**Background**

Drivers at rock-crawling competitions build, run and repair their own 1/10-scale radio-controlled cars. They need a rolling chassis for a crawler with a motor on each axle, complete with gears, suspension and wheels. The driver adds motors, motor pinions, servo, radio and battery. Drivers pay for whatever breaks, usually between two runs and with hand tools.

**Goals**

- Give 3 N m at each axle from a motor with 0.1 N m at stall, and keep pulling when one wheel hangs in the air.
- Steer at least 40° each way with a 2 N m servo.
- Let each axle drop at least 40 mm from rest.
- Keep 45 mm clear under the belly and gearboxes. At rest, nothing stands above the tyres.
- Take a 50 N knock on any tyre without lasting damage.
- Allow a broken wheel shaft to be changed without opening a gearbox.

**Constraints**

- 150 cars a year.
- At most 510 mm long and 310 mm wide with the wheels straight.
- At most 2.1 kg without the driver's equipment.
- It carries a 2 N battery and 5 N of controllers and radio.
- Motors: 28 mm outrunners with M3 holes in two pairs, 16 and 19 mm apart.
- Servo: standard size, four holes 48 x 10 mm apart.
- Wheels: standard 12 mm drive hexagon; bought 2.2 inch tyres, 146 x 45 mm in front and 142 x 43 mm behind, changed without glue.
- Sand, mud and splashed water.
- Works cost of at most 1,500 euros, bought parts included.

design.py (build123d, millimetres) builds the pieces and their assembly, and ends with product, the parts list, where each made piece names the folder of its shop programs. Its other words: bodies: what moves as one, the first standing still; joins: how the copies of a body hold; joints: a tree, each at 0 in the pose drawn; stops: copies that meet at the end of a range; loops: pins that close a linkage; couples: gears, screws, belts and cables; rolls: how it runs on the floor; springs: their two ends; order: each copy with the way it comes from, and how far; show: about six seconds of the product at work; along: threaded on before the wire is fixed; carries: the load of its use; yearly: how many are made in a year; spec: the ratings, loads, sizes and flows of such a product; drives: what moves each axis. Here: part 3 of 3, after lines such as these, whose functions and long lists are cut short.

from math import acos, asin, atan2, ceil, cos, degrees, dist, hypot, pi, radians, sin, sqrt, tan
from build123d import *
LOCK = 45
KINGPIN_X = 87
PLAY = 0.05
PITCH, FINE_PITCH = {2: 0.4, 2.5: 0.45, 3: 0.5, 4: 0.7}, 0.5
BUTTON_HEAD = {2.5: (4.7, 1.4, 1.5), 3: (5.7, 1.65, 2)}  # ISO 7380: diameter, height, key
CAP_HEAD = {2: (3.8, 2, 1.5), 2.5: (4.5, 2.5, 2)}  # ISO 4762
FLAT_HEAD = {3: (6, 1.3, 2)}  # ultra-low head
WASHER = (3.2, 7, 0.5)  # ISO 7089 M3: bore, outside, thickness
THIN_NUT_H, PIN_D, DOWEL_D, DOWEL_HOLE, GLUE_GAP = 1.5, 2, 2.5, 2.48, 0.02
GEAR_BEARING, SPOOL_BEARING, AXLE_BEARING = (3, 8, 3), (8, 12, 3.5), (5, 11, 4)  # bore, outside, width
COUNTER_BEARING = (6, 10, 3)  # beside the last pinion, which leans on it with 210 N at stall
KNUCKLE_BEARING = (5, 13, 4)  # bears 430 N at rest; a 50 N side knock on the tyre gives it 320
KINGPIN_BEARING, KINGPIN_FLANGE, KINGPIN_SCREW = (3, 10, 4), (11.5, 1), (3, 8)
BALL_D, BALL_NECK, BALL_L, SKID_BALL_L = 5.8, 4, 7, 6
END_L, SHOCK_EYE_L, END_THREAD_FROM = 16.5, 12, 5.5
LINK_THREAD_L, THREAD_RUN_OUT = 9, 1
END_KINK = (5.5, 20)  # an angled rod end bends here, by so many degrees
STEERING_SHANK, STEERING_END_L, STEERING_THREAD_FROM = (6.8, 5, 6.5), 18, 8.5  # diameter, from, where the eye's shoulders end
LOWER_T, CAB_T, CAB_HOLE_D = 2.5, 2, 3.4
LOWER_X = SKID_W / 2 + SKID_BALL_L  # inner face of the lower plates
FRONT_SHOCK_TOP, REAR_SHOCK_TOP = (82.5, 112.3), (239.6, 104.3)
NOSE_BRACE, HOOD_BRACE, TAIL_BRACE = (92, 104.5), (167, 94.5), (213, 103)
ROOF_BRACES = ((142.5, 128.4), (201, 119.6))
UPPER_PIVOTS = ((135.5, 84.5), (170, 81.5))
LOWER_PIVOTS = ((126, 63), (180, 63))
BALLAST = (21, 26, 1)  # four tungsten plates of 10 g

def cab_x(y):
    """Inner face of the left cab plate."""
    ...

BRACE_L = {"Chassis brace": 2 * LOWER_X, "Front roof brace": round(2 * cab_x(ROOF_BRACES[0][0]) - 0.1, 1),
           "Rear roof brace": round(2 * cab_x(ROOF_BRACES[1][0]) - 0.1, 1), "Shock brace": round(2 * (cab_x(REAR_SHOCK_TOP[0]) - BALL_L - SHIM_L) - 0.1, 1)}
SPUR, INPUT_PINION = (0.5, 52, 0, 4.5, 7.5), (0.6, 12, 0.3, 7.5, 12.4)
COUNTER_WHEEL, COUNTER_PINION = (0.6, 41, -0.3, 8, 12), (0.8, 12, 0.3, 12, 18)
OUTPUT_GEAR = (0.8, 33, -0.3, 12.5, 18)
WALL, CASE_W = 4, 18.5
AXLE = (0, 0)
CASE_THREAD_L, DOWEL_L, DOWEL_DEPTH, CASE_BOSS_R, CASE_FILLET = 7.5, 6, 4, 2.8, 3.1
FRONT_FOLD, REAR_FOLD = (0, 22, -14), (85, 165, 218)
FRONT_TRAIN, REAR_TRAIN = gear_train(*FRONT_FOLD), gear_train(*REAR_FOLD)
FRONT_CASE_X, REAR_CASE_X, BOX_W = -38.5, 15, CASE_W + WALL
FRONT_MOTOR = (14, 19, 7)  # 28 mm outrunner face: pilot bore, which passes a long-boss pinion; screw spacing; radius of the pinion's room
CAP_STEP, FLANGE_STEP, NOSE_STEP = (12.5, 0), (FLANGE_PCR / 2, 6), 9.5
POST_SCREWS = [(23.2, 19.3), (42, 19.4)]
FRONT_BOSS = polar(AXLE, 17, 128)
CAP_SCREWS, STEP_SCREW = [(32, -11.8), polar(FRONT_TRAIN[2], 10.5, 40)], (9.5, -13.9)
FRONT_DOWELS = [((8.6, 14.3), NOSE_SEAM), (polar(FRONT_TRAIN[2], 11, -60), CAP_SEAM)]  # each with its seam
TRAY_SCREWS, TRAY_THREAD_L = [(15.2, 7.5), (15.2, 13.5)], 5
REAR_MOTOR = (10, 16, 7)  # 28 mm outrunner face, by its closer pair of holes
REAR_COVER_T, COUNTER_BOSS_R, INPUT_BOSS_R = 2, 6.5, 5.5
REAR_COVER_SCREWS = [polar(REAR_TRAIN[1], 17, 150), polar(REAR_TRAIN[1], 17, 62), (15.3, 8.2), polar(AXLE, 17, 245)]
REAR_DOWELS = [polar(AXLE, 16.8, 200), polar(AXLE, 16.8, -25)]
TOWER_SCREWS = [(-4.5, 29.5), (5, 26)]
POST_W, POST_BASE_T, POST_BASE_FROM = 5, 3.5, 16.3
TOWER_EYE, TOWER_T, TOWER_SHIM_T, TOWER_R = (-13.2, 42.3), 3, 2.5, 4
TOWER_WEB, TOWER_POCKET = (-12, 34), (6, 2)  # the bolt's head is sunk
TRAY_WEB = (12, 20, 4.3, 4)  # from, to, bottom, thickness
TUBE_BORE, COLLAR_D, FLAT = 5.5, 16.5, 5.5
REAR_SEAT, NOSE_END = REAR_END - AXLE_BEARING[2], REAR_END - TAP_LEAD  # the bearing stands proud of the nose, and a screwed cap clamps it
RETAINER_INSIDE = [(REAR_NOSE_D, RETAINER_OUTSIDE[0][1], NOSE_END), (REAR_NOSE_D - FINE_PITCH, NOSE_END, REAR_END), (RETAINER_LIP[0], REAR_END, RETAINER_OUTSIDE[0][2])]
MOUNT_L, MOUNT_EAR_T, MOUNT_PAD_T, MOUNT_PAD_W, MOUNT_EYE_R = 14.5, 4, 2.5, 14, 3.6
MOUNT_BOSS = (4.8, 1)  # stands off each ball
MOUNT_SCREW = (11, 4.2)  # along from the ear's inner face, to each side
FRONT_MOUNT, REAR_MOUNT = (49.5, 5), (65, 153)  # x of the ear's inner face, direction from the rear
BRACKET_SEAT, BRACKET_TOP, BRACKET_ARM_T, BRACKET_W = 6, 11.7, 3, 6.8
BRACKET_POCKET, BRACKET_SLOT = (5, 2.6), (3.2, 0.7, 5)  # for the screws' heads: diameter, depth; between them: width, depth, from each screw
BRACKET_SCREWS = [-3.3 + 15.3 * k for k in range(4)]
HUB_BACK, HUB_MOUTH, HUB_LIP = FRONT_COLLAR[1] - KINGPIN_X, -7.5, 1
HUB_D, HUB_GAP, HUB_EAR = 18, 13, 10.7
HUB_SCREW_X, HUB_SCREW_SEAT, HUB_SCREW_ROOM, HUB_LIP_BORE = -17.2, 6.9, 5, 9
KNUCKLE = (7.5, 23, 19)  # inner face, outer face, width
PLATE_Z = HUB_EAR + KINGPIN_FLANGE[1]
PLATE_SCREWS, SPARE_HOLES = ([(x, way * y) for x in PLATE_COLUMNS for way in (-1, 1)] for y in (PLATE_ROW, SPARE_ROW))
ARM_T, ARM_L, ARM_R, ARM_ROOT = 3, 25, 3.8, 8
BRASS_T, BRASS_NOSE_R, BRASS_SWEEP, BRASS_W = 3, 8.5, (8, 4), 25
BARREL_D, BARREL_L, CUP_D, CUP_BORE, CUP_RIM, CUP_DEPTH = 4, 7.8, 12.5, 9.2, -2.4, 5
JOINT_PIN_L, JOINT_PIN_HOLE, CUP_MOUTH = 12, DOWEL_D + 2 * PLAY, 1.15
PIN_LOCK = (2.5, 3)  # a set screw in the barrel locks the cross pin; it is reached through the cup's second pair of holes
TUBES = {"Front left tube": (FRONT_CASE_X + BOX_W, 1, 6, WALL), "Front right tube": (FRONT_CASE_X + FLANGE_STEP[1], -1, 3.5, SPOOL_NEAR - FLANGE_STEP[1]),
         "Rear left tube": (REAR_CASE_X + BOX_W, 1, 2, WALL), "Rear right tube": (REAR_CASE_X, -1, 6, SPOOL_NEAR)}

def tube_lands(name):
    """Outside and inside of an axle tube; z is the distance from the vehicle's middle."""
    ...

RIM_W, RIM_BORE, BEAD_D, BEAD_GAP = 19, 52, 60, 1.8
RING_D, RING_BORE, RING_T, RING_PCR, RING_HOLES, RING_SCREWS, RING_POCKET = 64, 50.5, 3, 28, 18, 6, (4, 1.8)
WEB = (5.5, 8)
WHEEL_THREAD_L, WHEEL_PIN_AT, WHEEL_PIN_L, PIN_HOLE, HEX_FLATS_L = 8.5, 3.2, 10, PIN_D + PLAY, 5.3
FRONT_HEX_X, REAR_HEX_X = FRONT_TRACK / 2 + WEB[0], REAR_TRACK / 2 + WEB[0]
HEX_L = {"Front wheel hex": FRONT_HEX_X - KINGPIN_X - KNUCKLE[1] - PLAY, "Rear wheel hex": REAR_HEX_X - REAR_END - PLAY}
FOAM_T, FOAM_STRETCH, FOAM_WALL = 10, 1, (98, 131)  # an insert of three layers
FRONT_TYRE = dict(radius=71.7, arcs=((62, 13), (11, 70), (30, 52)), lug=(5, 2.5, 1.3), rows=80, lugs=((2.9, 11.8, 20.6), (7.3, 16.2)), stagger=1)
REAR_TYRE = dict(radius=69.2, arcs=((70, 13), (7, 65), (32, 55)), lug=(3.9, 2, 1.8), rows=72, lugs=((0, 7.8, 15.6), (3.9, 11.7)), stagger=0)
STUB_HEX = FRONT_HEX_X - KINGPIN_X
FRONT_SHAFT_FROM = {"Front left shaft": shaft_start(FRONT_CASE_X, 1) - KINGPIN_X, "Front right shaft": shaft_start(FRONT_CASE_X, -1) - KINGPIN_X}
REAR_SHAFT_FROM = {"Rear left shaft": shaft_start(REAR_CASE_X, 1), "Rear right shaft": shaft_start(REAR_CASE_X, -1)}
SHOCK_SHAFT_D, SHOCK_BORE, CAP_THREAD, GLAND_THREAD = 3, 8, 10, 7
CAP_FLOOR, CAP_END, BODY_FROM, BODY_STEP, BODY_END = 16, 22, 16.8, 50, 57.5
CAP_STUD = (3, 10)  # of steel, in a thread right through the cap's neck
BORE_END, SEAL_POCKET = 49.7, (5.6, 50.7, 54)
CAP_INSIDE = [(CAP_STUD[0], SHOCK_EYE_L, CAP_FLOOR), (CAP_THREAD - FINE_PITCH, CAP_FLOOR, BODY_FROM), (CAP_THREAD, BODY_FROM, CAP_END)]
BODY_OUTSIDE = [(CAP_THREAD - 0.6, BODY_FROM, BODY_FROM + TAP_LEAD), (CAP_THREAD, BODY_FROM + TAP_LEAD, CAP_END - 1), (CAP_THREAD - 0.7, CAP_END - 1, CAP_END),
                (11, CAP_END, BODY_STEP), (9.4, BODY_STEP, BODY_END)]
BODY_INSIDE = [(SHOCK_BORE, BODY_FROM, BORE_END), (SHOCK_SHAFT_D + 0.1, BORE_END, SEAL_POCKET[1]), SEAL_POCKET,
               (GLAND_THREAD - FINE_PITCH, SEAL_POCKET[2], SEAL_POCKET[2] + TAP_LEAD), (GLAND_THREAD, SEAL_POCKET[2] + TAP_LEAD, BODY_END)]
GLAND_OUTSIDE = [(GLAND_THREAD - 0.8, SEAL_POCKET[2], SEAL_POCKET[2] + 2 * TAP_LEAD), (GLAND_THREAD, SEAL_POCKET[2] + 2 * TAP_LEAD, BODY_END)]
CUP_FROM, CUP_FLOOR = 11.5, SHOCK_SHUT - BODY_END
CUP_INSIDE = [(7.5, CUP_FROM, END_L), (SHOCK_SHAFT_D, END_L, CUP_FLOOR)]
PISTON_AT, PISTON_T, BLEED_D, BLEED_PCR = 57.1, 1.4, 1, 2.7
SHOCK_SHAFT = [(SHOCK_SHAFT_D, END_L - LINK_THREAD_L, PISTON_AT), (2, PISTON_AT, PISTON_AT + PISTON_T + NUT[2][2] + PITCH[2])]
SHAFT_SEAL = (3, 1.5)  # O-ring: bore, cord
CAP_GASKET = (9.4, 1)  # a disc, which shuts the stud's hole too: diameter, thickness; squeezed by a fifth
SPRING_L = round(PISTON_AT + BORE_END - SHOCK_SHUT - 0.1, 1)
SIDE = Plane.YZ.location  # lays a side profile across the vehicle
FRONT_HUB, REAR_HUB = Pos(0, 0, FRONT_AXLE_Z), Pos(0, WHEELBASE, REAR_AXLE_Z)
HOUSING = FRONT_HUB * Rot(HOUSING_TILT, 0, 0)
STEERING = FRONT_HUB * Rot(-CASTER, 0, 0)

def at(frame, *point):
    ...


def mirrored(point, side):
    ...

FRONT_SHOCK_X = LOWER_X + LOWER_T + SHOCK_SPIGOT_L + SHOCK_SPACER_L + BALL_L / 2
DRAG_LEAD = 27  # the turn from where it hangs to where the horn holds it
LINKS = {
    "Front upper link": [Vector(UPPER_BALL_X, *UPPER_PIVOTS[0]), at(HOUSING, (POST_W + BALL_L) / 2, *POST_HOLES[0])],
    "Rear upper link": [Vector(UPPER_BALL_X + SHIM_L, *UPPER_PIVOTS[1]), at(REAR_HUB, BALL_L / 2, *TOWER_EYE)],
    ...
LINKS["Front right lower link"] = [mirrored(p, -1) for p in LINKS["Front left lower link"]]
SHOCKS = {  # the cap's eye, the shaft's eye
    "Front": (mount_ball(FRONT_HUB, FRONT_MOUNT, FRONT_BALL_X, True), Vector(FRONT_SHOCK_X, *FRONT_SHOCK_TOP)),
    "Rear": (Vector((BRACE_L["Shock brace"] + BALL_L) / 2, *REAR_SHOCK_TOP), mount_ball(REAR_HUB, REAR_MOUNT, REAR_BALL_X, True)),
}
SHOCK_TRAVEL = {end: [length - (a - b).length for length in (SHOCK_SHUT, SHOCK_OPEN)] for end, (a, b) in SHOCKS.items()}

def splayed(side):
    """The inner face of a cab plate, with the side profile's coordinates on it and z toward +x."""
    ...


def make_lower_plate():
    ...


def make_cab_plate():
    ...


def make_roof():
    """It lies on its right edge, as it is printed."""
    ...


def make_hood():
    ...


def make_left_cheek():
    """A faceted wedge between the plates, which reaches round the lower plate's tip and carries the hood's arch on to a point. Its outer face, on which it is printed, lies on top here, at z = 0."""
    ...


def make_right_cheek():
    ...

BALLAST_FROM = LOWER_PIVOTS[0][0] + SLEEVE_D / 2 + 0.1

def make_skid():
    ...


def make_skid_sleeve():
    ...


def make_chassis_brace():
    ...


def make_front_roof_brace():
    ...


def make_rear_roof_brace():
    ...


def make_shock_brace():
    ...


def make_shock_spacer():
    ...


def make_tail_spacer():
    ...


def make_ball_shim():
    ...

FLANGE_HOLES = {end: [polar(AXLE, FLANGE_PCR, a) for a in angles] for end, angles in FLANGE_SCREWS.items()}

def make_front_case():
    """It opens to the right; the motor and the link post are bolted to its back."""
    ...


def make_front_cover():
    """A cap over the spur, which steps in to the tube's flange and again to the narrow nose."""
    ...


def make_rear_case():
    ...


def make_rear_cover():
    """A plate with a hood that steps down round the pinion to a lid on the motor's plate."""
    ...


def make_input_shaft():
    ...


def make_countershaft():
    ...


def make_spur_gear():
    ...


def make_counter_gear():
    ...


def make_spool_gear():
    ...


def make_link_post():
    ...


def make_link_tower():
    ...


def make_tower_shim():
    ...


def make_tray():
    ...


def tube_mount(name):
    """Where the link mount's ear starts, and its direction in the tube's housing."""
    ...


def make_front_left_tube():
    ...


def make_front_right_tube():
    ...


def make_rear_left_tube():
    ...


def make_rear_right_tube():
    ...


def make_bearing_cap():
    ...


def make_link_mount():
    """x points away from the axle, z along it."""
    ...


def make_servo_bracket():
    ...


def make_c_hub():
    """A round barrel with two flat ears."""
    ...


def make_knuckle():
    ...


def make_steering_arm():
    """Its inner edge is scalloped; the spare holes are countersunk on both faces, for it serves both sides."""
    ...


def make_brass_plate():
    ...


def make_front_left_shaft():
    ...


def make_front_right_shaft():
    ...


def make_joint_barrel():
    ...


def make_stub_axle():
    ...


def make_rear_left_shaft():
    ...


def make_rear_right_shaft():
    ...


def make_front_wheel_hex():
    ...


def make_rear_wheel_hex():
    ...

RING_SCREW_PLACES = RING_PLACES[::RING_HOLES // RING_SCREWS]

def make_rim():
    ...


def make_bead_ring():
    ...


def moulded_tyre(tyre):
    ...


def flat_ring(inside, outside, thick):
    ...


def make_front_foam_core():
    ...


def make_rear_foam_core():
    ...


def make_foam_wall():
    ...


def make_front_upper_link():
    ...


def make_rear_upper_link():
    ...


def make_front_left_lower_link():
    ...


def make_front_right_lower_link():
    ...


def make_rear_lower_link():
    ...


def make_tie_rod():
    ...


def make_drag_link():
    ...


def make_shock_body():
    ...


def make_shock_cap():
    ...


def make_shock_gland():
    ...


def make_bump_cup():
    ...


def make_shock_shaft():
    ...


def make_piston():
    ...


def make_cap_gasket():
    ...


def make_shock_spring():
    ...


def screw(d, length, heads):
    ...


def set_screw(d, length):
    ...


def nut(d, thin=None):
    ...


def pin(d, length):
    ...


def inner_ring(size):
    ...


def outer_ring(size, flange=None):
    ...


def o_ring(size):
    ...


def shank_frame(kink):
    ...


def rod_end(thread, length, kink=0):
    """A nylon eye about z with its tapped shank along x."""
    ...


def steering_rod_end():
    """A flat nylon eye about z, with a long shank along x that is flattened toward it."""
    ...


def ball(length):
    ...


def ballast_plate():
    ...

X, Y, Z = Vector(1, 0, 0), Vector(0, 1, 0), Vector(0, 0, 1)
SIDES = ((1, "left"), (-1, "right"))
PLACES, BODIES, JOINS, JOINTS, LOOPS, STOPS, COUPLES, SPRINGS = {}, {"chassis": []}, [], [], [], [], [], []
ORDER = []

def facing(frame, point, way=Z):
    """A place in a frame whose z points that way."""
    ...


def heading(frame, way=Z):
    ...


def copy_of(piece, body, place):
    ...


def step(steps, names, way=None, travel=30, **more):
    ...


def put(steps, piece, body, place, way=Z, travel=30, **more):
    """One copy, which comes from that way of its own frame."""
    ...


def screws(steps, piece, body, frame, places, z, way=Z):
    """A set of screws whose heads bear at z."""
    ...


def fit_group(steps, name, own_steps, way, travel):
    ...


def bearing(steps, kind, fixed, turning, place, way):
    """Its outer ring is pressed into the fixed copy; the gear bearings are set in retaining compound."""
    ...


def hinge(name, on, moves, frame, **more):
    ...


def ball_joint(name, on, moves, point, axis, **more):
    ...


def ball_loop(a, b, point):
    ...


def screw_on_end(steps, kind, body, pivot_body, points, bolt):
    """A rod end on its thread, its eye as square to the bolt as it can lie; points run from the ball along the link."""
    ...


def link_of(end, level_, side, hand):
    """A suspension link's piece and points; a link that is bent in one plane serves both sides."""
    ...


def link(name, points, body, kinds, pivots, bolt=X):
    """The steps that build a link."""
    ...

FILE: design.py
def shock(end, side, name):
    """The steps that build a shock."""
    cap_eye, shaft_eye = (mirrored(p, side) for p in SHOCKS[end])
    axle, barrel, shaft = f"{end.lower()} axle", name + " body", name + " shaft"
    cap_on, shaft_on = (axle, "chassis") if end == "Front" else ("chassis", axle)
    along = (shaft_eye - cap_eye).normalized()
    frame, back = facing(Location(), cap_eye, along), facing(Location(), shaft_eye, -along)
    steps = []
    body = put(steps, "Shock body", barrel, frame)
    for k in (0.5, 1.5):
        put(steps, "Shaft seal", barrel, frame * Pos(0, 0, SEAL_POCKET[1] + 0.15 + k * SHAFT_SEAL[1]))
    put(steps, "Shock gland", barrel, frame)
    put(steps, "Shock shaft", shaft, back, travel=70)
    coil = put(steps, "Shock spring", barrel, frame * Pos(0, 0, BORE_END - SPRING_L), -Z, 40)
    piston = put(steps, "Piston", shaft, back)
    put(steps, "Nut M2", shaft, back * Pos(0, 0, PISTON_AT + PISTON_T))
    put(steps, "Cap gasket", barrel, frame * Pos(0, 0, (CAP_FLOOR + BODY_FROM - CAP_GASKET[1]) / 2), -Z)
    put(steps, "Shock cap", barrel, frame, -Z)
    put(steps, "Set screw M3x10", barrel, facing(frame, (0, 0, CAP_FLOOR - CAP_STUD[1]), -Z))
    screw_on_end(steps, "Shock eye", barrel, cap_on, (cap_eye, shaft_eye), X)
    cup = put(steps, "Bump cup", shaft, back, -Z)
    screw_on_end(steps, "Small rod end", shaft, shaft_on, (shaft_eye, cap_eye), X)
    top, bottom = (shaft, barrel) if end == "Front" else (barrel, shaft)
    upper, lower = (shaft_eye, cap_eye) if end == "Front" else (cap_eye, shaft_eye)
    travel = SHOCK_TRAVEL[end]
    ball_joint(name + " eye", "chassis", top, upper, lower - upper)
    # a shock opens when the chassis is lifted, and also when its wheel drops between rocks
    JOINTS.append({"name": name, "type": "slide", "on": top, "moves": bottom, "at": list(at(frame, 0, 0, BORE_END)), "axis": list((lower - upper).normalized()), "range": travel, "lifted": True})
    ball_loop(bottom, axle, lower)
    STOPS.extend({"joint": name, "at": value, "between": [stop, body]} for value, stop in zip(travel, (cup, piston)))
    SPRINGS.append({"copy": coil, "from": [barrel, list(at(frame, 0, 0, BORE_END))], "to": [shaft, list(at(frame, 0, 0, BORE_END - SPRING_L))]})
    return steps


def suspension_link(steps, end, level_, side, hand):
    """A link comes to the chassis from its own side."""
    (name, points), body, axle = link_of(end, level_, side, hand), f"{end.lower()} {hand} {level_} link", f"{end.lower()} axle"
    kinds = ("Small rod end", "Small rod end") if level_ == "upper" else ("Skid rod end", "Rod end" if end == "Front" else "Angled rod end")
    inner, outer = points[0], points[-1]
    fit_group(steps, body, link(name, points, body, kinds, ("chassis", axle)), X * side, 60)
    ball_joint(body, "chassis", body, inner, outer - inner)
    if (level_, side) == ("upper", 1):
        ball_joint(axle, body, axle, outer, Y)
    else:
        ball_loop(body, axle, outer)


def build_chassis(steps):
    chassis = "chassis"
    skid = put(steps, "Skid", chassis, SIDE)
    for k in range(4):
        put(steps, "Ballast plate", chassis, SIDE * Pos(BALLAST_FROM, LOWER_PIVOTS[0][1] + (k - 2) * BALLAST[2], 0), -X, 40)
    _, rear_sleeve = (put(steps, "Skid sleeve", chassis, SIDE * Pos(*pivot), travel=40) for pivot in LOWER_PIVOTS)
    JOINS.append([rear_sleeve, skid, "press"])
    for side, hand in SIDES:
        for end in ("Front", "Rear"):
            suspension_link(steps, end, "lower", side, hand)
        put(steps, "Lower plate", chassis, SIDE * Pos(0, 0, side * (LOWER_X + LOWER_T / 2) - LOWER_T / 2), Z * side)
        screws(steps, "Button screw M3x16", chassis, SIDE, LOWER_PIVOTS, side * (LOWER_X + LOWER_T), Z * side)
        if side > 0:
            put(steps, "Hood", chassis, SIDE, -Z, 60)
            for place in (FRONT_SHOCK_TOP, NOSE_BRACE, HOOD_BRACE, TAIL_BRACE):
                put(steps, "Chassis brace", chassis, SIDE * Pos(*place), -Z, 60)
        screws(steps, "Button screw M3x10", chassis, SIDE, [HOOD_BRACE], side * (LOWER_X + LOWER_T), Z * side)
    for side, hand in SIDES:
        on_plate = lambda place, x: facing(SIDE, (*place, side * x), Z * side)
        cab_face = lambda place: on_plate(place, cab_x(place[0]) + CAB_T + PLAY)
        step(steps, [copy_of(f"{hand.title()} cheek", chassis, splayed(side))], X * side)
        put(steps, "Tail spacer", chassis, on_plate(TAIL_BRACE, LOWER_X + LOWER_T))
        put(steps, "Ball shim", chassis, on_plate(UPPER_PIVOTS[1], LOWER_X + LOWER_T))
        for end in ("Front", "Rear"):
            suspension_link(steps, end, "upper", side, hand)
        if side < 0:
            put(steps, "Roof", chassis, splayed(-1), Y, 40)
            for piece, place in zip(("Front roof brace", "Rear roof brace", "Shock brace"), (*ROOF_BRACES, REAR_SHOCK_TOP)):
                put(steps, piece, chassis, SIDE * Pos(*place), -Z, 80)
        fit_group(steps, f"rear {hand} shock", shock("Rear", side, f"rear {hand} shock"), X * side, 60)
        put(steps, "Ball shim", chassis, on_plate(REAR_SHOCK_TOP, BRACE_L["Shock brace"] / 2 + BALL_L))
        put(steps, "Cab plate", chassis, splayed(side) * Pos(0, 0, (side - 1) * CAB_T / 2), Z * side)
        for place, length in ((NOSE_BRACE, 20), (TAIL_BRACE, 20), *((pivot, 18) for pivot in UPPER_PIVOTS)):
            put(steps, f"Button screw M3x{length}", chassis, cab_face(place))
        for pivot in UPPER_PIVOTS:
            put(steps, "Lock nut M3", chassis, on_plate(pivot, LOWER_X) * Rot(180, 0, 0), travel=10)
        put(steps, "Shock spacer", chassis, on_plate(FRONT_SHOCK_TOP, LOWER_X + LOWER_T))
        fit_group(steps, f"front {hand} shock", shock("Front", side, f"front {hand} shock"), X * side, 60)
        put(steps, "Button screw M3x30", chassis, on_plate(FRONT_SHOCK_TOP, FRONT_SHOCK_X + BALL_L / 2), travel=40)
    for side, _ in SIDES:
        for place, length in ((ROOF_BRACES[0], 10), (ROOF_BRACES[1], 10), (REAR_SHOCK_TOP, 20)):
            put(steps, f"Button screw M3x{length}", chassis, facing(SIDE, (*place, side * (cab_x(place[0]) + CAB_T + PLAY)), Z * side))


def in_mesh(driver, phase, driven, line):
    """The angle at which a gear meets its mate, which lies at its phase; line is the way from the mate to it."""
    return line + 180 - (180 - (line - phase) * driver[1]) / driven[1]

def build_gearbox(steps, end, housing, case_x, train, fold, dowels):
    """Case, gears, cover and tubes. The front case opens to the right and the rear one to the left. Returns the case's frame and the two tubes' frames."""
    name, opens = end.lower(), -1 if end == "Front" else 1
    axle, frame = name + " axle", housing * Pos(case_x, 0, 0) * SIDE
    shafts = (name + " countershaft", name + " input shaft")

    def shaft_bearings(own, wall, way):
        """Those in the right wall come from the left (1), and those in the left wall from the right (-1)."""
        kinds, z = (("Gear bearing", "Gear bearing"), WALL - GEAR_BEARING[2]) if way > 0 else (("Counter bearing", "Gear bearing"), CASE_W)
        for kind, body, c in zip(kinds, shafts, train):
            bearing(own, kind, (axle, wall), body, frame * Pos(*c, z), Z * way)

    case = put(steps, end + " case", axle, frame)
    shaft_bearings(steps, case, opens)
    counter_phase = in_mesh(OUTPUT_GEAR, 0, COUNTER_PINION, fold[0])
    phases = counter_phase, in_mesh(COUNTER_WHEEL, counter_phase, INPUT_PINION, fold[1])
    pairs, gears = {}, []
    for k, shaft, wheel in ((1, "Input shaft", "Spur gear"), (0, "Countershaft", "Counter gear")):
        own, place = [], frame * Pos(*train[k]) * Rot(0, 0, phases[k])
        pairs[k] = put(own, shaft, shafts[k], place), put(own, wheel, shafts[k], place, -Z)
        JOINS.append([*pairs[k], "press"])
        ORDER.append({"group": shafts[k], "steps": own})
        gears.append("@" + shafts[k])
        hinge(shafts[k], axle, shafts[k], frame * Pos(*train[k], CASE_W / 2))
    spool = copy_of("Spool gear", name + " spool", frame)
    for gear in (gears + [spool])[::opens]:
        step(steps, [gear], X * opens, 40)
    hinge(name + " drive", axle, name + " spool", frame * Pos(0, 0, CASE_W / 2))
    COUPLES.append({"follows": shafts[0], "drive": name + " drive", "ratio": -OUTPUT_GEAR[1] / COUNTER_PINION[1], "between": [pairs[0][0], spool]})
    COUPLES.append({"follows": shafts[1], "drive": shafts[0], "ratio": -COUNTER_WHEEL[1] / INPUT_PINION[1], "between": [pairs[1][0], pairs[0][1]]})
    for place, seam in dowels:
        JOINS.append([put(steps, "Dowel 2.5x6", axle, facing(frame, (*place, seam - opens * DOWEL_DEPTH), Z * opens)), case, "press"])
    own = []
    cover = put(own, end + " cover", axle, frame * Pos(0, 0, CASE_W * (opens > 0)))
    shaft_bearings(own, cover, -opens)
    fit_group(steps, name + " cover", own, X * opens, 20)
    tubes = {}
    for side, hand in SIDES:
        piece, own = f"{end} {hand} tube", []
        x, _, flange, spigot = TUBES[piece]
        place = housing * Plane((0, 0, 0), x_dir=Y, z_dir=X * side).location
        tubes[side] = place, put(own, piece, axle, place)
        bearing(own, "Spool bearing", (axle, tubes[side][1]), name + " spool", place * Pos(0, 0, x * side - spigot), -Z)
        fit_group(steps, piece.lower(), own, X * side, 20)
        screws(steps, f"Button screw M2.5x{ceil(flange + WALL)}", axle, frame, FLANGE_HOLES[end], x - case_x + side * flange, Z * side)
    return frame, tubes


def fit_mounts(steps, end, tubes):
    for side, _ in SIDES:
        ear, angle = tube_mount(end)
        mount = tubes[side][0] * Rot(0, 0, side * angle) * Pos(0, 0, ear)
        put(steps, "Link mount", end.lower() + " axle", mount, X)
        screws(steps, "Button screw M2.5x6", end.lower() + " axle", mount * SIDE, [(way * MOUNT_SCREW[1], MOUNT_SCREW[0]) for way in (1, -1)], FLAT + MOUNT_PAD_T)


def build_front_axle(steps):
    axle = "front axle"
    case, tubes = build_gearbox(steps, "Front", HOUSING, FRONT_CASE_X, FRONT_TRAIN, FRONT_FOLD, FRONT_DOWELS)
    for length, places, face in ((8, CAP_SCREWS, CAP_STEP[1]), (10, [STEP_SCREW], FLANGE_STEP[1]), (8, [FRONT_BOSS], NOSE_STEP)):
        screws(steps, f"Button screw M2.5x{length}", axle, case, places, face, -Z)
    put(steps, "Link post", axle, HOUSING * SIDE)
    screws(steps, "Button screw M2.5x10", axle, case, POST_SCREWS, BOX_W + POST_BASE_T)
    put(steps, "Servo bracket", axle, HOUSING)
    screws(steps, "Cap screw M2.5x6", axle, HOUSING, [(x, 0) for x in BRACKET_SCREWS], BRACKET_TOP - BRACKET_POCKET[1])
    put(steps, "Tray", axle, HOUSING)
    screws(steps, "Button screw M2.5x8", axle, case, TRAY_SCREWS, -TRAY_WEB[3], -Z)
    fit_mounts(steps, "Front", tubes)
    return tubes


def build_steering(steps):
    """Hubs, jointed shafts, knuckles and rods; at full lock and full twist together the soft tyre brushes the shock. Returns where each front wheel seats."""
    axle, ends = "front axle", {}
    for side, hand in SIDES:
        knuckle, shaft, cross, stub = (f"{hand} {part}" for part in ("knuckle", "front shaft", "joint barrel", "front wheel"))
        frame = STEERING * Pos(side * KINGPIN_X, 0, 0) * Rot(0, 90 - 90 * side, 0)
        outward = HOUSING * Plane((side * KINGPIN_X, 0, 0), x_dir=Y, z_dir=X * side).location
        own = []
        hub = put(own, "C-hub", axle, frame)
        bearing(own, "Axle bearing", (axle, hub), "front spool", facing(frame, (HUB_MOUTH - HUB_LIP, 0, 0), -X), Z)
        fit_group(steps, hand + " hub", own, X * side, 20)
        for way in (1, -1):
            screws(steps, "Cap screw M2.5x4", axle, frame, [(HUB_SCREW_X, 0)], way * HUB_SCREW_SEAT, Z * way)
        own = []
        put(own, f"Front {hand} shaft", "front spool", outward)
        put(own, "Joint barrel", cross, outward * Rot(0, 90, 0))
        put(own, "Stub axle", stub, outward)
        put(own, "Pin 2.5x12", cross, facing(outward, (0, -JOINT_PIN_L / 2, 0), Y))
        put(own, "Set screw M2.5x3", cross, outward * Rot(0, 90, 0) * Pos(0, 0, DOWEL_D / 2 + PIN_LOCK[1]), travel=10)
        fit_group(steps, shaft, own, X * side, 130)
        own = []
        block = put(own, "Knuckle", knuckle, frame)
        for x, way in ((KNUCKLE[0], -Z), (KNUCKLE[1] - KNUCKLE_BEARING[2], Z)):
            bearing(own, "Knuckle bearing", (knuckle, block), stub, facing(frame, (x, 0, 0), X), way)
        fit_group(steps, knuckle, own, X * side, 50)
        for piece, thick, way in (("Brass plate", BRASS_T, -side), ("Steering arm", ARM_T, side)):
            own = []
            plate = put(own, piece, knuckle, frame * Pos(0, 0, way * (PLATE_Z + thick / 2) - thick / 2))
            bearing(own, "Kingpin bearing", (knuckle, plate), axle, facing(frame, (0, 0, way * HUB_EAR), Z * way), -Z)
            fit_group(steps, f"{hand} {piece.lower()}", own, heading(frame, Z * way), 20)
            screws(steps, "Cap screw M2.5x8", knuckle, frame, PLATE_SCREWS, way * (PLATE_Z + thick), Z * way)
            screws(steps, "Kingpin screw", axle, frame, [AXLE], way * (HUB_EAR + KINGPIN_BEARING[2]), Z * way)
        if side > 0:
            # it steers on the floor, where the caster jacks the axle up, and a servo's horn would lead the drag link's free end
            hinge("steering", axle, knuckle, frame, range=[-LOCK, LOCK], after={"drag link.turn": 41, "front left shock": 0, "front right shock": 0}, lifted=True)
        else:
            hinge("right kingpin", axle, knuckle, STEERING * Pos(-KINGPIN_X, 0, 0))
        STOPS.append({"joint": "steering", "at": side * LOCK, "between": [block, hub]})
        hinge(stub, knuckle, stub, facing(frame, (KNUCKLE[1], 0, 0), X * side))
        hinge(cross, "front spool", cross, outward * Rot(0, 90, 0))
        LOOPS.append({"between": [cross, stub], "at": list(at(outward, 0, BARREL_D / 2, 0)), "axis": list(heading(outward, Y))})
        ends[side] = outward * Pos(0, 0, STUB_HEX), stub
    up = heading(STEERING)
    left, right = LINKS["Tie rod"][0], LINKS["Tie rod"][-1]
    fit_group(steps, "tie rod", link("Tie rod", LINKS["Tie rod"], "tie rod", ("Steering rod end",) * 2, ("left knuckle", "right knuckle"), up), heading(STEERING, -Y), 30)
    outer, inner = LINKS["Drag link"]

    def bolt(own, body, top, length, grip, kind):
        washer = facing(Location(), top + up * (BALL_L / 2), up)
        put(own, "Washer M3", body, washer, travel=10)
        put(own, f"Button screw M3x{length}", body, washer * Pos(0, 0, WASHER[2]))
        put(own, kind + " nut M3", body, facing(Location(), top + up * (BALL_L / 2 - grip), -up), travel=10)

    own = link("Drag link", LINKS["Drag link"], "drag link", ("Steering rod end",) * 2, ("left knuckle", "drag link"), up)
    bolt(own, "drag link", inner, 10, BALL_L, "Thin")  # waits for the servo's horn
    fit_group(steps, "drag link", own, up, 30)
    bolt(steps, "left knuckle", outer, 22, 2 * BALL_L + ARM_T, "Lock")
    bolt(steps, "right knuckle", right, 16, BALL_L + ARM_T, "Lock")
    ball_joint("tie rod", "left knuckle", "tie rod", left, right - left)
    ball_loop("tie rod", "right knuckle", right)
    ball_joint("drag link", "left knuckle", "drag link", outer, up, slack=True)
    return ends


def build_rear_axle(steps):
    axle = "rear axle"
    case, tubes = build_gearbox(steps, "Rear", REAR_HUB, REAR_CASE_X, REAR_TRAIN, REAR_FOLD, [(place, CASE_W) for place in REAR_DOWELS])
    screws(steps, "Button screw M2.5x8", axle, case, REAR_COVER_SCREWS, CASE_W + REAR_COVER_T)
    put(steps, "Link tower", axle, case, -Z)
    screws(steps, "Button screw M2.5x6", axle, case, TOWER_SCREWS, -TOWER_T, -Z)
    fit_mounts(steps, "Rear", tubes)
    return tubes


def build_rear_shafts(steps, tubes):
    """Returns where each rear wheel seats."""
    axle, ends = "rear axle", {}
    for side, hand in SIDES:
        place, tube_ = tubes[side]
        put(steps, f"Rear {hand} shaft", "rear spool", place, travel=120)
        bearing(steps, "Axle bearing", (axle, tube_), "rear spool", place * Pos(0, 0, REAR_SEAT), Z)
        put(steps, "Bearing cap", axle, place, travel=45)
        ends[side] = place * Pos(0, 0, REAR_HEX_X), "rear spool"
    return ends


def bolt_axle(steps, end):
    """The pivot bolts between an axle and its links and shocks."""
    axle, front = end.lower() + " axle", end == "Front"
    on_line = lambda point, x, side: facing(Location(), (x, point.Y, point.Z), X * side)
    for side, _ in SIDES:
        for point in (link_of(end, "lower", *SIDES[0])[1][-1], SHOCKS[end][0 if front else 1]):
            if front:
                put(steps, "Button screw M3x12", axle, on_line(point, side * (point.X + BALL_L / 2), side))
            else:
                put(steps, "Button screw M3x18", axle, on_line(point, side * (REAR_MOUNT[0] + MOUNT_EAR_T + MOUNT_BOSS[1]), side))
                put(steps, "Lock nut M3", axle, on_line(point, side * (point.X - BALL_L / 2), -side), travel=8)
    point = LINKS[end + " upper link"][-1]
    for k in () if front else (0, 1):
        put(steps, "Tower shim", axle, REAR_HUB * Pos(REAR_CASE_X - TOWER_T - k * TOWER_SHIM_T, 0, 0) * SIDE, Y, 20)
    head, tail = (-POST_W / 2 - BALL_L, POST_W / 2 + BALL_L) if front else (REAR_CASE_X - TOWER_POCKET[1], -BALL_L)
    put(steps, "Button screw M3x25", axle, on_line(point, head, 1 if head > 0 else -1), travel=32)
    put(steps, "Lock nut M3", axle, on_line(point, tail, 1 if tail > 0 else -1), travel=10)


def fit_wheel(steps, end, hand, face, body):
    """The rim seats on the given face, the outer end of the wheel's hexagon."""
    put(steps, end + " wheel hex", body, face, travel=40)
    put(steps, "Pin 2x10", body, facing(face, (0, -WHEEL_PIN_L / 2, -WHEEL_PIN_AT), Y))  # the rim shuts it in
    frame, own = face * Pos(0, 0, -WEB[0]), []
    rim = put(own, end + " rim", body, frame)
    core = put(own, end + " foam core", body, frame * Pos(0, 0, -FOAM_T / 2))
    JOINS.append([core, rim, "press"])  # the foam is stretched over the rim
    for way in (1, -1):
        JOINS.append([put(own, "Foam wall", body, frame * Rot(90 - 90 * way, 0, 0) * Pos(0, 0, FOAM_T / 2)), core, "glue"])
    put(own, end + " tyre", body, frame, travel=60)  # its beads are stretched over foam and rim
    for way in (1, -1):
        put(own, "Bead ring", body, frame * Rot(90 - 90 * way, 0, 0) * Pos(0, 0, RIM_W / 2))
        screws(own, "Cap screw M2x6", body, frame, RING_SCREW_PLACES, way * (RIM_W / 2 + RING_T - RING_POCKET[1]), Z * way)
    fit_group(steps, f"{end.lower()} {hand} wheel", own, heading(face), 60)
    put(steps, "Lock nut M4", body, frame * Pos(0, 0, WEB[1]))


def build_crawler():
    steps = []
    build_chassis(steps)
    for end, build, way in (("Front", build_front_axle, -Y), ("Rear", build_rear_axle, Y)):
        own = []
        tubes = build(own)
        fit_group(steps, end.lower() + " axle", own, way, 80)
        bolt_axle(steps, end)
        ends = build_steering(steps) if end == "Front" else build_rear_shafts(steps, tubes)
        for side, hand in SIDES:
            fit_wheel(steps, end, hand, *ends[side])
    ORDER.extend(steps)


def copies(piece, part):
    return [place * part for place in PLACES[piece]]


if __name__ == "__main__":
    build_crawler()
    assembly = Compound(children=[
        *copies("Skid", make_skid()),  # Skid
        *copies("Skid sleeve", make_skid_sleeve()),  # Skid sleeve
        *copies("Front left lower link", make_front_left_lower_link()),  # Front left lower link
        *copies("Front right lower link", make_front_right_lower_link()),  # Front right lower link
        *copies("Rear lower link", make_rear_lower_link()),  # Rear lower link
        *copies("Lower plate", make_lower_plate()),  # Lower plate
        *copies("Hood", make_hood()),  # Hood
        *copies("Chassis brace", make_chassis_brace()),  # Chassis brace
        *copies("Left cheek", make_left_cheek()),  # Left cheek
        *copies("Tail spacer", make_tail_spacer()),  # Tail spacer
        *copies("Ball shim", make_ball_shim()),  # Ball shim
        *copies("Front upper link", make_front_upper_link()),  # Front upper link
        *copies("Rear upper link", make_rear_upper_link()),  # Rear upper link
        *copies("Shock body", make_shock_body()),  # Shock body
        *copies("Shock gland", make_shock_gland()),  # Shock gland
        *copies("Shock shaft", make_shock_shaft()),  # Shock shaft
        *copies("Piston", make_piston()),  # Piston
        *copies("Shock spring", make_shock_spring()),  # Shock spring
        *copies("Cap gasket", make_cap_gasket()),  # Cap gasket
        *copies("Shock cap", make_shock_cap()),  # Shock cap
        *copies("Bump cup", make_bump_cup()),  # Bump cup
        *copies("Cab plate", make_cab_plate()),  # Cab plate
        *copies("Shock spacer", make_shock_spacer()),  # Shock spacer
        *copies("Right cheek", make_right_cheek()),  # Right cheek
        *copies("Roof", make_roof()),  # Roof
        *copies("Front roof brace", make_front_roof_brace()),  # Front roof brace
        *copies("Rear roof brace", make_rear_roof_brace()),  # Rear roof brace
        *copies("Shock brace", make_shock_brace()),  # Shock brace
        *copies("Front case", make_front_case()),  # Front case
        *copies("Input shaft", make_input_shaft()),  # Input shaft
        *copies("Spur gear", make_spur_gear()),  # Spur gear
        *copies("Countershaft", make_countershaft()),  # Countershaft
        *copies("Counter gear", make_counter_gear()),  # Counter gear
        *copies("Spool gear", make_spool_gear()),  # Spool gear
        *copies("Front cover", make_front_cover()),  # Front cover
        *copies("Front left tube", make_front_left_tube()),  # Front left tube
        *copies("Link mount", make_link_mount()),  # Link mount
        *copies("Front right tube", make_front_right_tube()),  # Front right tube
        *copies("Link post", make_link_post()),  # Link post
        *copies("Servo bracket", make_servo_bracket()),  # Servo bracket
        *copies("Tray", make_tray()),  # Tray
        *copies("C-hub", make_c_hub()),  # C-hub
        *copies("Front left shaft", make_front_left_shaft()),  # Front left shaft
        *copies("Joint barrel", make_joint_barrel()),  # Joint barrel
        *copies("Stub axle", make_stub_axle()),  # Stub axle
        *copies("Knuckle", make_knuckle()),  # Knuckle
        *copies("Steering arm", make_steering_arm()),  # Steering arm
        *copies("Brass plate", make_brass_plate()),  # Brass plate
        *copies("Front right shaft", make_front_right_shaft()),  # Front right shaft
        *copies("Tie rod", make_tie_rod()),  # Tie rod
        *copies("Drag link", make_drag_link()),  # Drag link
        *copies("Front wheel hex", make_front_wheel_hex()),  # Front wheel hex
        *copies("Front rim", make_rim()),  # Front rim
        *copies("Front foam core", make_front_foam_core()),  # Front foam core
        *copies("Foam wall", make_foam_wall()),  # Foam wall
        *copies("Front tyre", moulded_tyre(FRONT_TYRE)),  # Front tyre
        *copies("Bead ring", make_bead_ring()),  # Bead ring
        *copies("Rear case", make_rear_case()),  # Rear case
        *copies("Rear cover", make_rear_cover()),  # Rear cover
        *copies("Rear left tube", make_rear_left_tube()),  # Rear left tube
        *copies("Rear right tube", make_rear_right_tube()),  # Rear right tube
        *copies("Link tower", make_link_tower()),  # Link tower
        *copies("Tower shim", make_tower_shim()),  # Tower shim
        *copies("Rear left shaft", make_rear_left_shaft()),  # Rear left shaft
        *copies("Rear right shaft", make_rear_right_shaft()),  # Rear right shaft
        *copies("Bearing cap", make_bearing_cap()),  # Bearing cap
        *copies("Rear wheel hex", make_rear_wheel_hex()),  # Rear wheel hex
        *copies("Rear rim", make_rim()),  # Rear rim
        *copies("Rear foam core", make_rear_foam_core()),  # Rear foam core
        *copies("Rear tyre", moulded_tyre(REAR_TYRE)),  # Rear tyre
        *copies("Button screw M2.5x6", screw(2.5, 6, BUTTON_HEAD)),  # Button screw M2.5x6
        *copies("Button screw M2.5x8", screw(2.5, 8, BUTTON_HEAD)),  # Button screw M2.5x8
        *copies("Button screw M2.5x10", screw(2.5, 10, BUTTON_HEAD)),  # Button screw M2.5x10
        *copies("Button screw M3x10", screw(3, 10, BUTTON_HEAD)),  # Button screw M3x10
        *copies("Button screw M3x12", screw(3, 12, BUTTON_HEAD)),  # Button screw M3x12
        *copies("Button screw M3x16", screw(3, 16, BUTTON_HEAD)),  # Button screw M3x16
        *copies("Button screw M3x18", screw(3, 18, BUTTON_HEAD)),  # Button screw M3x18
        *copies("Button screw M3x20", screw(3, 20, BUTTON_HEAD)),  # Button screw M3x20
        *copies("Button screw M3x22", screw(3, 22, BUTTON_HEAD)),  # Button screw M3x22
        *copies("Button screw M3x25", screw(3, 25, BUTTON_HEAD)),  # Button screw M3x25
        *copies("Button screw M3x30", screw(3, 30, BUTTON_HEAD)),  # Button screw M3x30
        *copies("Cap screw M2.5x4", screw(2.5, 4, CAP_HEAD)),  # Cap screw M2.5x4
        *copies("Kingpin screw", screw(*KINGPIN_SCREW, FLAT_HEAD)),  # Kingpin screw
        *copies("Set screw M2.5x3", set_screw(*PIN_LOCK)),  # Set screw M2.5x3
        *copies("Set screw M3x10", set_screw(*CAP_STUD)),  # Set screw M3x10
        *copies("Cap screw M2.5x6", screw(2.5, 6, CAP_HEAD)),  # Cap screw M2.5x6
        *copies("Cap screw M2.5x8", screw(2.5, 8, CAP_HEAD)),  # Cap screw M2.5x8
        *copies("Lock nut M3", nut(3)),  # Lock nut M3
        *copies("Lock nut M4", nut(4)),  # Lock nut M4
        *copies("Thin nut M3", nut(3, THIN_NUT_H)),  # Thin nut M3
        *copies("Nut M2", nut(2)),  # Nut M2
        *copies("Washer M3", flat_ring(*WASHER)),  # Washer M3
        *copies("Pin 2x10", pin(PIN_D, WHEEL_PIN_L)),  # Pin 2x10
        *copies("Pin 2.5x12", pin(DOWEL_D, JOINT_PIN_L)),  # Pin 2.5x12
        *copies("Dowel 2.5x6", pin(DOWEL_D, DOWEL_L)),  # Dowel 2.5x6
        *copies("Cap screw M2x6", screw(2, 6, CAP_HEAD)),  # Cap screw M2x6
        *copies("Shaft seal", o_ring(SHAFT_SEAL)),  # Shaft seal
        *copies("Ballast plate", ballast_plate()),  # Ballast plate
        *copies("Gear bearing outer ring", outer_ring(GEAR_BEARING)),  # Gear bearing outer ring
        *copies("Gear bearing inner ring", inner_ring(GEAR_BEARING)),  # Gear bearing inner ring
        *copies("Counter bearing outer ring", outer_ring(COUNTER_BEARING)),  # Counter bearing outer ring
        *copies("Counter bearing inner ring", inner_ring(COUNTER_BEARING)),  # Counter bearing inner ring
        *copies("Spool bearing outer ring", outer_ring(SPOOL_BEARING)),  # Spool bearing outer ring
        *copies("Spool bearing inner ring", inner_ring(SPOOL_BEARING)),  # Spool bearing inner ring
        *copies("Axle bearing outer ring", outer_ring(AXLE_BEARING)),  # Axle bearing outer ring
        *copies("Axle bearing inner ring", inner_ring(AXLE_BEARING)),  # Axle bearing inner ring
        *copies("Knuckle bearing outer ring", outer_ring(KNUCKLE_BEARING)),  # Knuckle bearing outer ring
        *copies("Knuckle bearing inner ring", inner_ring(KNUCKLE_BEARING)),  # Knuckle bearing inner ring
        *copies("Kingpin bearing outer ring", outer_ring(KINGPIN_BEARING, KINGPIN_FLANGE)),  # Kingpin bearing outer ring
        *copies("Kingpin bearing inner ring", inner_ring(KINGPIN_BEARING)),  # Kingpin bearing inner ring
        *copies("Rod end", rod_end(4, END_L)),  # Rod end
        *copies("Rod end ball", ball(BALL_L)),  # Rod end ball
        *copies("Steering rod end", steering_rod_end()),  # Steering rod end
        *copies("Steering rod end ball", ball(BALL_L)),  # Steering rod end ball
        *copies("Angled rod end", rod_end(4, END_L, END_KINK[1])),  # Angled rod end
        *copies("Angled rod end ball", ball(BALL_L)),  # Angled rod end ball
        *copies("Skid rod end", rod_end(4, END_L)),  # Skid rod end
        *copies("Skid rod end ball", ball(SKID_BALL_L)),  # Skid rod end ball
        *copies("Small rod end", rod_end(3, END_L)),  # Small rod end
        *copies("Small rod end ball", ball(BALL_L)),  # Small rod end ball
        *copies("Shock eye", rod_end(3, SHOCK_EYE_L)),  # Shock eye
        *copies("Shock eye ball", ball(BALL_L)),  # Shock eye ball
    ])

# ================================================================ the product
ALU, HARD_ALU, GEAR_STEEL, SHAFT_STEEL = "aluminium 6061-T6", "aluminium 7075-T6", "case-hardening steel 16MnCr5", "alloy steel 42CrMo4"
LINK_STEEL, TITANIUM = "stainless steel 420", "titanium grade 2"
BRIGHT, BLACK_PRINT, SHOCK_BLUE = "aluminium", "#2e2f33 plastic", "#5d7185 anodised aluminium"
MADE = [
    (HARD_ALU, "#26272a anodised aluminium", ["Lower plate", "Cab plate"]),
    ("PETG", BLACK_PRINT, ["Roof", "Hood", "Left cheek", "Right cheek", "Tray"]),
    ("PETG", "#6a2496 plastic", ["Skid"]),
    (ALU, BRIGHT, ["Skid sleeve", "Chassis brace", "Front roof brace", "Rear roof brace", "Shock brace", "Ball shim", "Front case", "Front cover", "Rear case"]),
    (ALU, "#202124 anodised aluminium", ["Tail spacer", "Rear cover", "Bearing cap"]),
    (HARD_ALU, "#202124 anodised aluminium", ["Link tower", "Tower shim"]),
    (HARD_ALU, BRIGHT, [*TUBES, "Shock spacer", "Link post", "Link mount", "Servo bracket", "C-hub", "Knuckle", "Steering arm", *HEX_L]),
    ("brass C360", "brass", ["Brass plate", "Shock gland"]),
    (GEAR_STEEL, "steel", ["Input shaft", "Countershaft", "Spur gear", "Counter gear", "Spool gear"]),
    (SHAFT_STEEL, "steel", [*FRONT_SHAFT_FROM, *REAR_SHAFT_FROM, "Stub axle", "Joint barrel"]),
    # the straight links and the tie rod are only pushed and pulled
    (TITANIUM, "titanium", [name for name in LINKS if "lower" not in name]),
    (LINK_STEEL, "stainless steel", [name for name in LINKS if "lower" in name]),
    (ALU, SHOCK_BLUE, ["Shock body", "Shock cap", "Bump cup"]),
    ("stainless steel 303", "stainless steel", ["Shock shaft"]),
    ("acetal (POM)", "white plastic", ["Piston"]),
    ("spring steel", "steel", ["Shock spring"]),
    ("rubber NBR", "black rubber", ["Cap gasket"]),
    (ALU, "#3c3e44 anodised aluminium", ["Bead ring"]),
    ("foam", "dark grey foam", ["Front foam core", "Rear foam core", "Foam wall"]),
]
PIECES = {name: {"folder": name.lower().replace(" ", "_").replace("-", "_"), "material": material, "finish": finish} for material, finish, names in MADE for name in names}
for end, colour in (("Front", "#4a1c8c"), ("Rear", "#a01018")):
    PIECES[end + " rim"] = {"folder": "rim", "material": ALU, "finish": colour + " anodised aluminium"}


def thread(male, d, start, end, pitch=None):
    return {"male": male, "d": d, "pitch": pitch or PITCH[d], "from": start, "to": end}


def axial(male, land, pitch=None):
    return thread(male, land[0], [0, 0, land[1]], [0, 0, land[2]], pitch)


for name in ("Rear left tube", "Rear right tube"):
    PIECES[name]["threads"] = [axial(True, tube_lands(name)[0][-2], FINE_PITCH)]
PIECES["Bearing cap"]["threads"] = [axial(False, RETAINER_INSIDE[0], FINE_PITCH)]
PIECES["Shock body"]["threads"] = [axial(True, BODY_OUTSIDE[1], FINE_PITCH), axial(False, BODY_INSIDE[-1], FINE_PITCH)]
PIECES["Shock cap"]["threads"] = [axial(False, CAP_INSIDE[0]), axial(False, CAP_INSIDE[-1], FINE_PITCH)]
PIECES["Shock gland"]["threads"] = [axial(True, GLAND_OUTSIDE[1], FINE_PITCH)]
PIECES["Bump cup"]["threads"] = [axial(False, CUP_INSIDE[1])]
PIECES["Shock shaft"]["threads"] = [axial(True, (SHOCK_SHAFT_D, SHOCK_SHAFT[0][1], CUP_FLOOR)), axial(True, SHOCK_SHAFT[1])]
for standard, kind, sizes in (("ISO7380", "Button screw", "M2.5x6 M2.5x8 M2.5x10 M3x10 M3x12 M3x16 M3x18 M3x20 M3x22 M3x25 M3x30"),
                              ("ISO4762", "Cap screw", "M2.5x4 M2.5x6 M2.5x8"), ("ISO10511", "Lock nut", "M3 M4"), ("ISO4032", "Nut", "M2"), ("ISO4035", "Thin nut", "M3"),
                              ("ISO7089", "Washer", "M3"), ("ISO2338", "Dowel", "2.5x6")):
    PIECES.update({f"{kind} {size}": {"bought": f"{standard} {size}", "finish": "stainless steel"} for size in sizes.split()})
for d, length in ((PIN_D, WHEEL_PIN_L), (DOWEL_D, JOINT_PIN_L)):
    PIECES[f"Pin {d}x{length}"] = {"bought": f"hardened dowel pin {d} m6 x {length}, steel, ISO 8734", "material": "hardened steel, 60 HRC", "finish": "ground steel"}
for length in (12, 18, 25, 30):  # the bolts whose balls overhang are of class 10.9, tightened to 2 kN so that the clamped stack bends as one
    PIECES[f"Button screw M3x{length}"].update(material="bolt steel 23MnB4, class 10.9", finish="zinc steel")
for d, length in (PIN_LOCK, CAP_STUD):
    PIECES[f"Set screw M{d}x{length}"] = {"bought": f"ISO4026 M{d}x{length}", "material": "alloy steel, class 45H", "finish": "blackened steel"}
PIECES["Kingpin screw"] = {"bought": "ultra-low head socket screw M3x8", "material": "stainless steel 304", "finish": "stainless steel",
                           "threads": [axial(True, (KINGPIN_SCREW[0], -KINGPIN_SCREW[1], 0))]}
PIECES["Cap screw M2x6"] = {"bought": "ISO4762 M2x6", "finish": "blackened steel"}
for end, size in (("Front", "146 x 45"), ("Rear", "142 x 43")):
    PIECES[end + " tyre"] = {"bought": f"soft one-piece crawler tyre {size} for 2.2 inch beadlock rims", "material": "rubber NR", "finish": "#2c2c2c rubber"}
PIECES["Shaft seal"] = {"bought": "ORING 3x1.5", "material": "rubber NBR"}
PIECES["Ballast plate"] = {"bought": "tungsten plate 21 x 26 x 1", "material": "tungsten", "finish": "steel", "grams": 10}
for kind, name in (("Gear bearing", "MR83-2RS 3x8x3"), ("Counter bearing", "MR106-2RS 6x10x3"), ("Spool bearing", "MR128-2RS 8x12x3.5"),
                   ("Axle bearing", "MR115-2RS 5x11x4"), ("Knuckle bearing", "695-2RS 5x13x4"), ("Kingpin bearing", "F623-2RS 3x10x4, flanged")):
    for ring in ("outer ring", "inner ring"):
        PIECES[f"{kind} {ring}"] = {"bought": "ball bearing " + name, "material": "bearing steel 100Cr6", "finish": "steel"}

for kind, d, length, wide, kink in (("Rod end", 4, END_L, BALL_L, 0), ("Angled rod end", 4, END_L, BALL_L, END_KINK[1]), ("Skid rod end", 4, END_L, SKID_BALL_L, 0),
                                    ("Small rod end", 3, END_L, BALL_L, 0), ("Shock eye", 3, SHOCK_EYE_L, BALL_L, 0), ("Steering rod end", 4, STEERING_END_L, BALL_L, 0)):
    unit = f"{'angled ' * bool(kink)}nylon rod end M{d} x {length} with hollow steel ball 3 x {wide}"
    floor = STEERING_THREAD_FROM if kind.startswith("Steering") else END_THREAD_FROM + 1.5 * (d > 3)
    tapping = thread(False, d, *(list(at(shank_frame(kink), x, 0, 0)) for x in (length - THREAD_RUN_OUT, floor)))
    PIECES[kind] = {"bought": unit, "material": "PA6", "finish": "#1d1d1f plastic", "threads": [tapping]}
    PIECES[kind + " ball"] = {"bought": unit, "material": "stainless steel 420, hardened", "finish": "stainless steel"}


def stance(steer, twist):
    """The steering's angle, and the axles twisted against each other as a rock lifts one wheel (1) or the other (-1)."""
    shocks = {f"{end.lower()} {hand} shock": 0.98 * SHOCK_TRAVEL[end][1] * (twist * side * way < 0) for end, way in (("Front", 1), ("Rear", -1)) for side, hand in SIDES}
    if steer:  # the caster lifts the outer wheel, and its shock lets it down
        shocks[f"front {'right' if steer > 0 else 'left'} shock"] = abs(steer) / 10
    return {"steering": steer, "drag link.turn": DRAG_LEAD - steer, **shocks}


product = {
    "name": "Motor-on-axle rock crawler, rolling chassis",
    "yearly": 150,
    "pieces": PIECES, "bodies": BODIES, "joins": JOINS, "joints": JOINTS, "stops": STOPS, "loops": LOOPS, "couples": COUPLES, "springs": SPRINGS, "order": ORDER,
    "rolls": {"along": [0, -1, 0], "wheels": [["left front wheel", "Front tyre-1"], ["right front wheel", "Front tyre-2"], ["rear drive", "Rear tyre-1", "Rear tyre-2"]]},
    "drives": [],
    "carries": [{"on": ["Tray-1"], "newtons": 2}, {"on": ["Skid-1"], "newtons": 5}],  # a battery; the controllers and the radio
    "show": [{"move": {"roll": 200, **stance(0, 0)}, "seconds": 1.2}, {"move": {"roll": 300, **stance(40, 0)}, "seconds": 1},
             {"move": {"roll": 400, **stance(-40, 0)}, "seconds": 1.3}, {"move": {"roll": 450, **stance(0, 1)}, "seconds": 1.2},
             {"move": {"roll": 500, **stance(0, -1)}, "seconds": 1.3}, {"move": {"roll": 550, **stance(0, 0)}, "seconds": 0.8}],
    "spec": {"size": [274, 462, 146], "grams": 1750,
             "mates": [["Front case-1", f"holes {FRONT_MOTOR[1]}"], ["Rear case-1", f"holes {REAR_MOTOR[1]}"], ["Servo bracket-1", "holes 48"]],
             # a 28 mm outrunner at stall through 34.9 : 1, and a 20 kg cm servo
             "loads": [{"joint": "front drive", "newton_metres": 3}, {"joint": "rear drive", "newton_metres": 3}, {"joint": "steering", "newton_metres": 2}]},
}
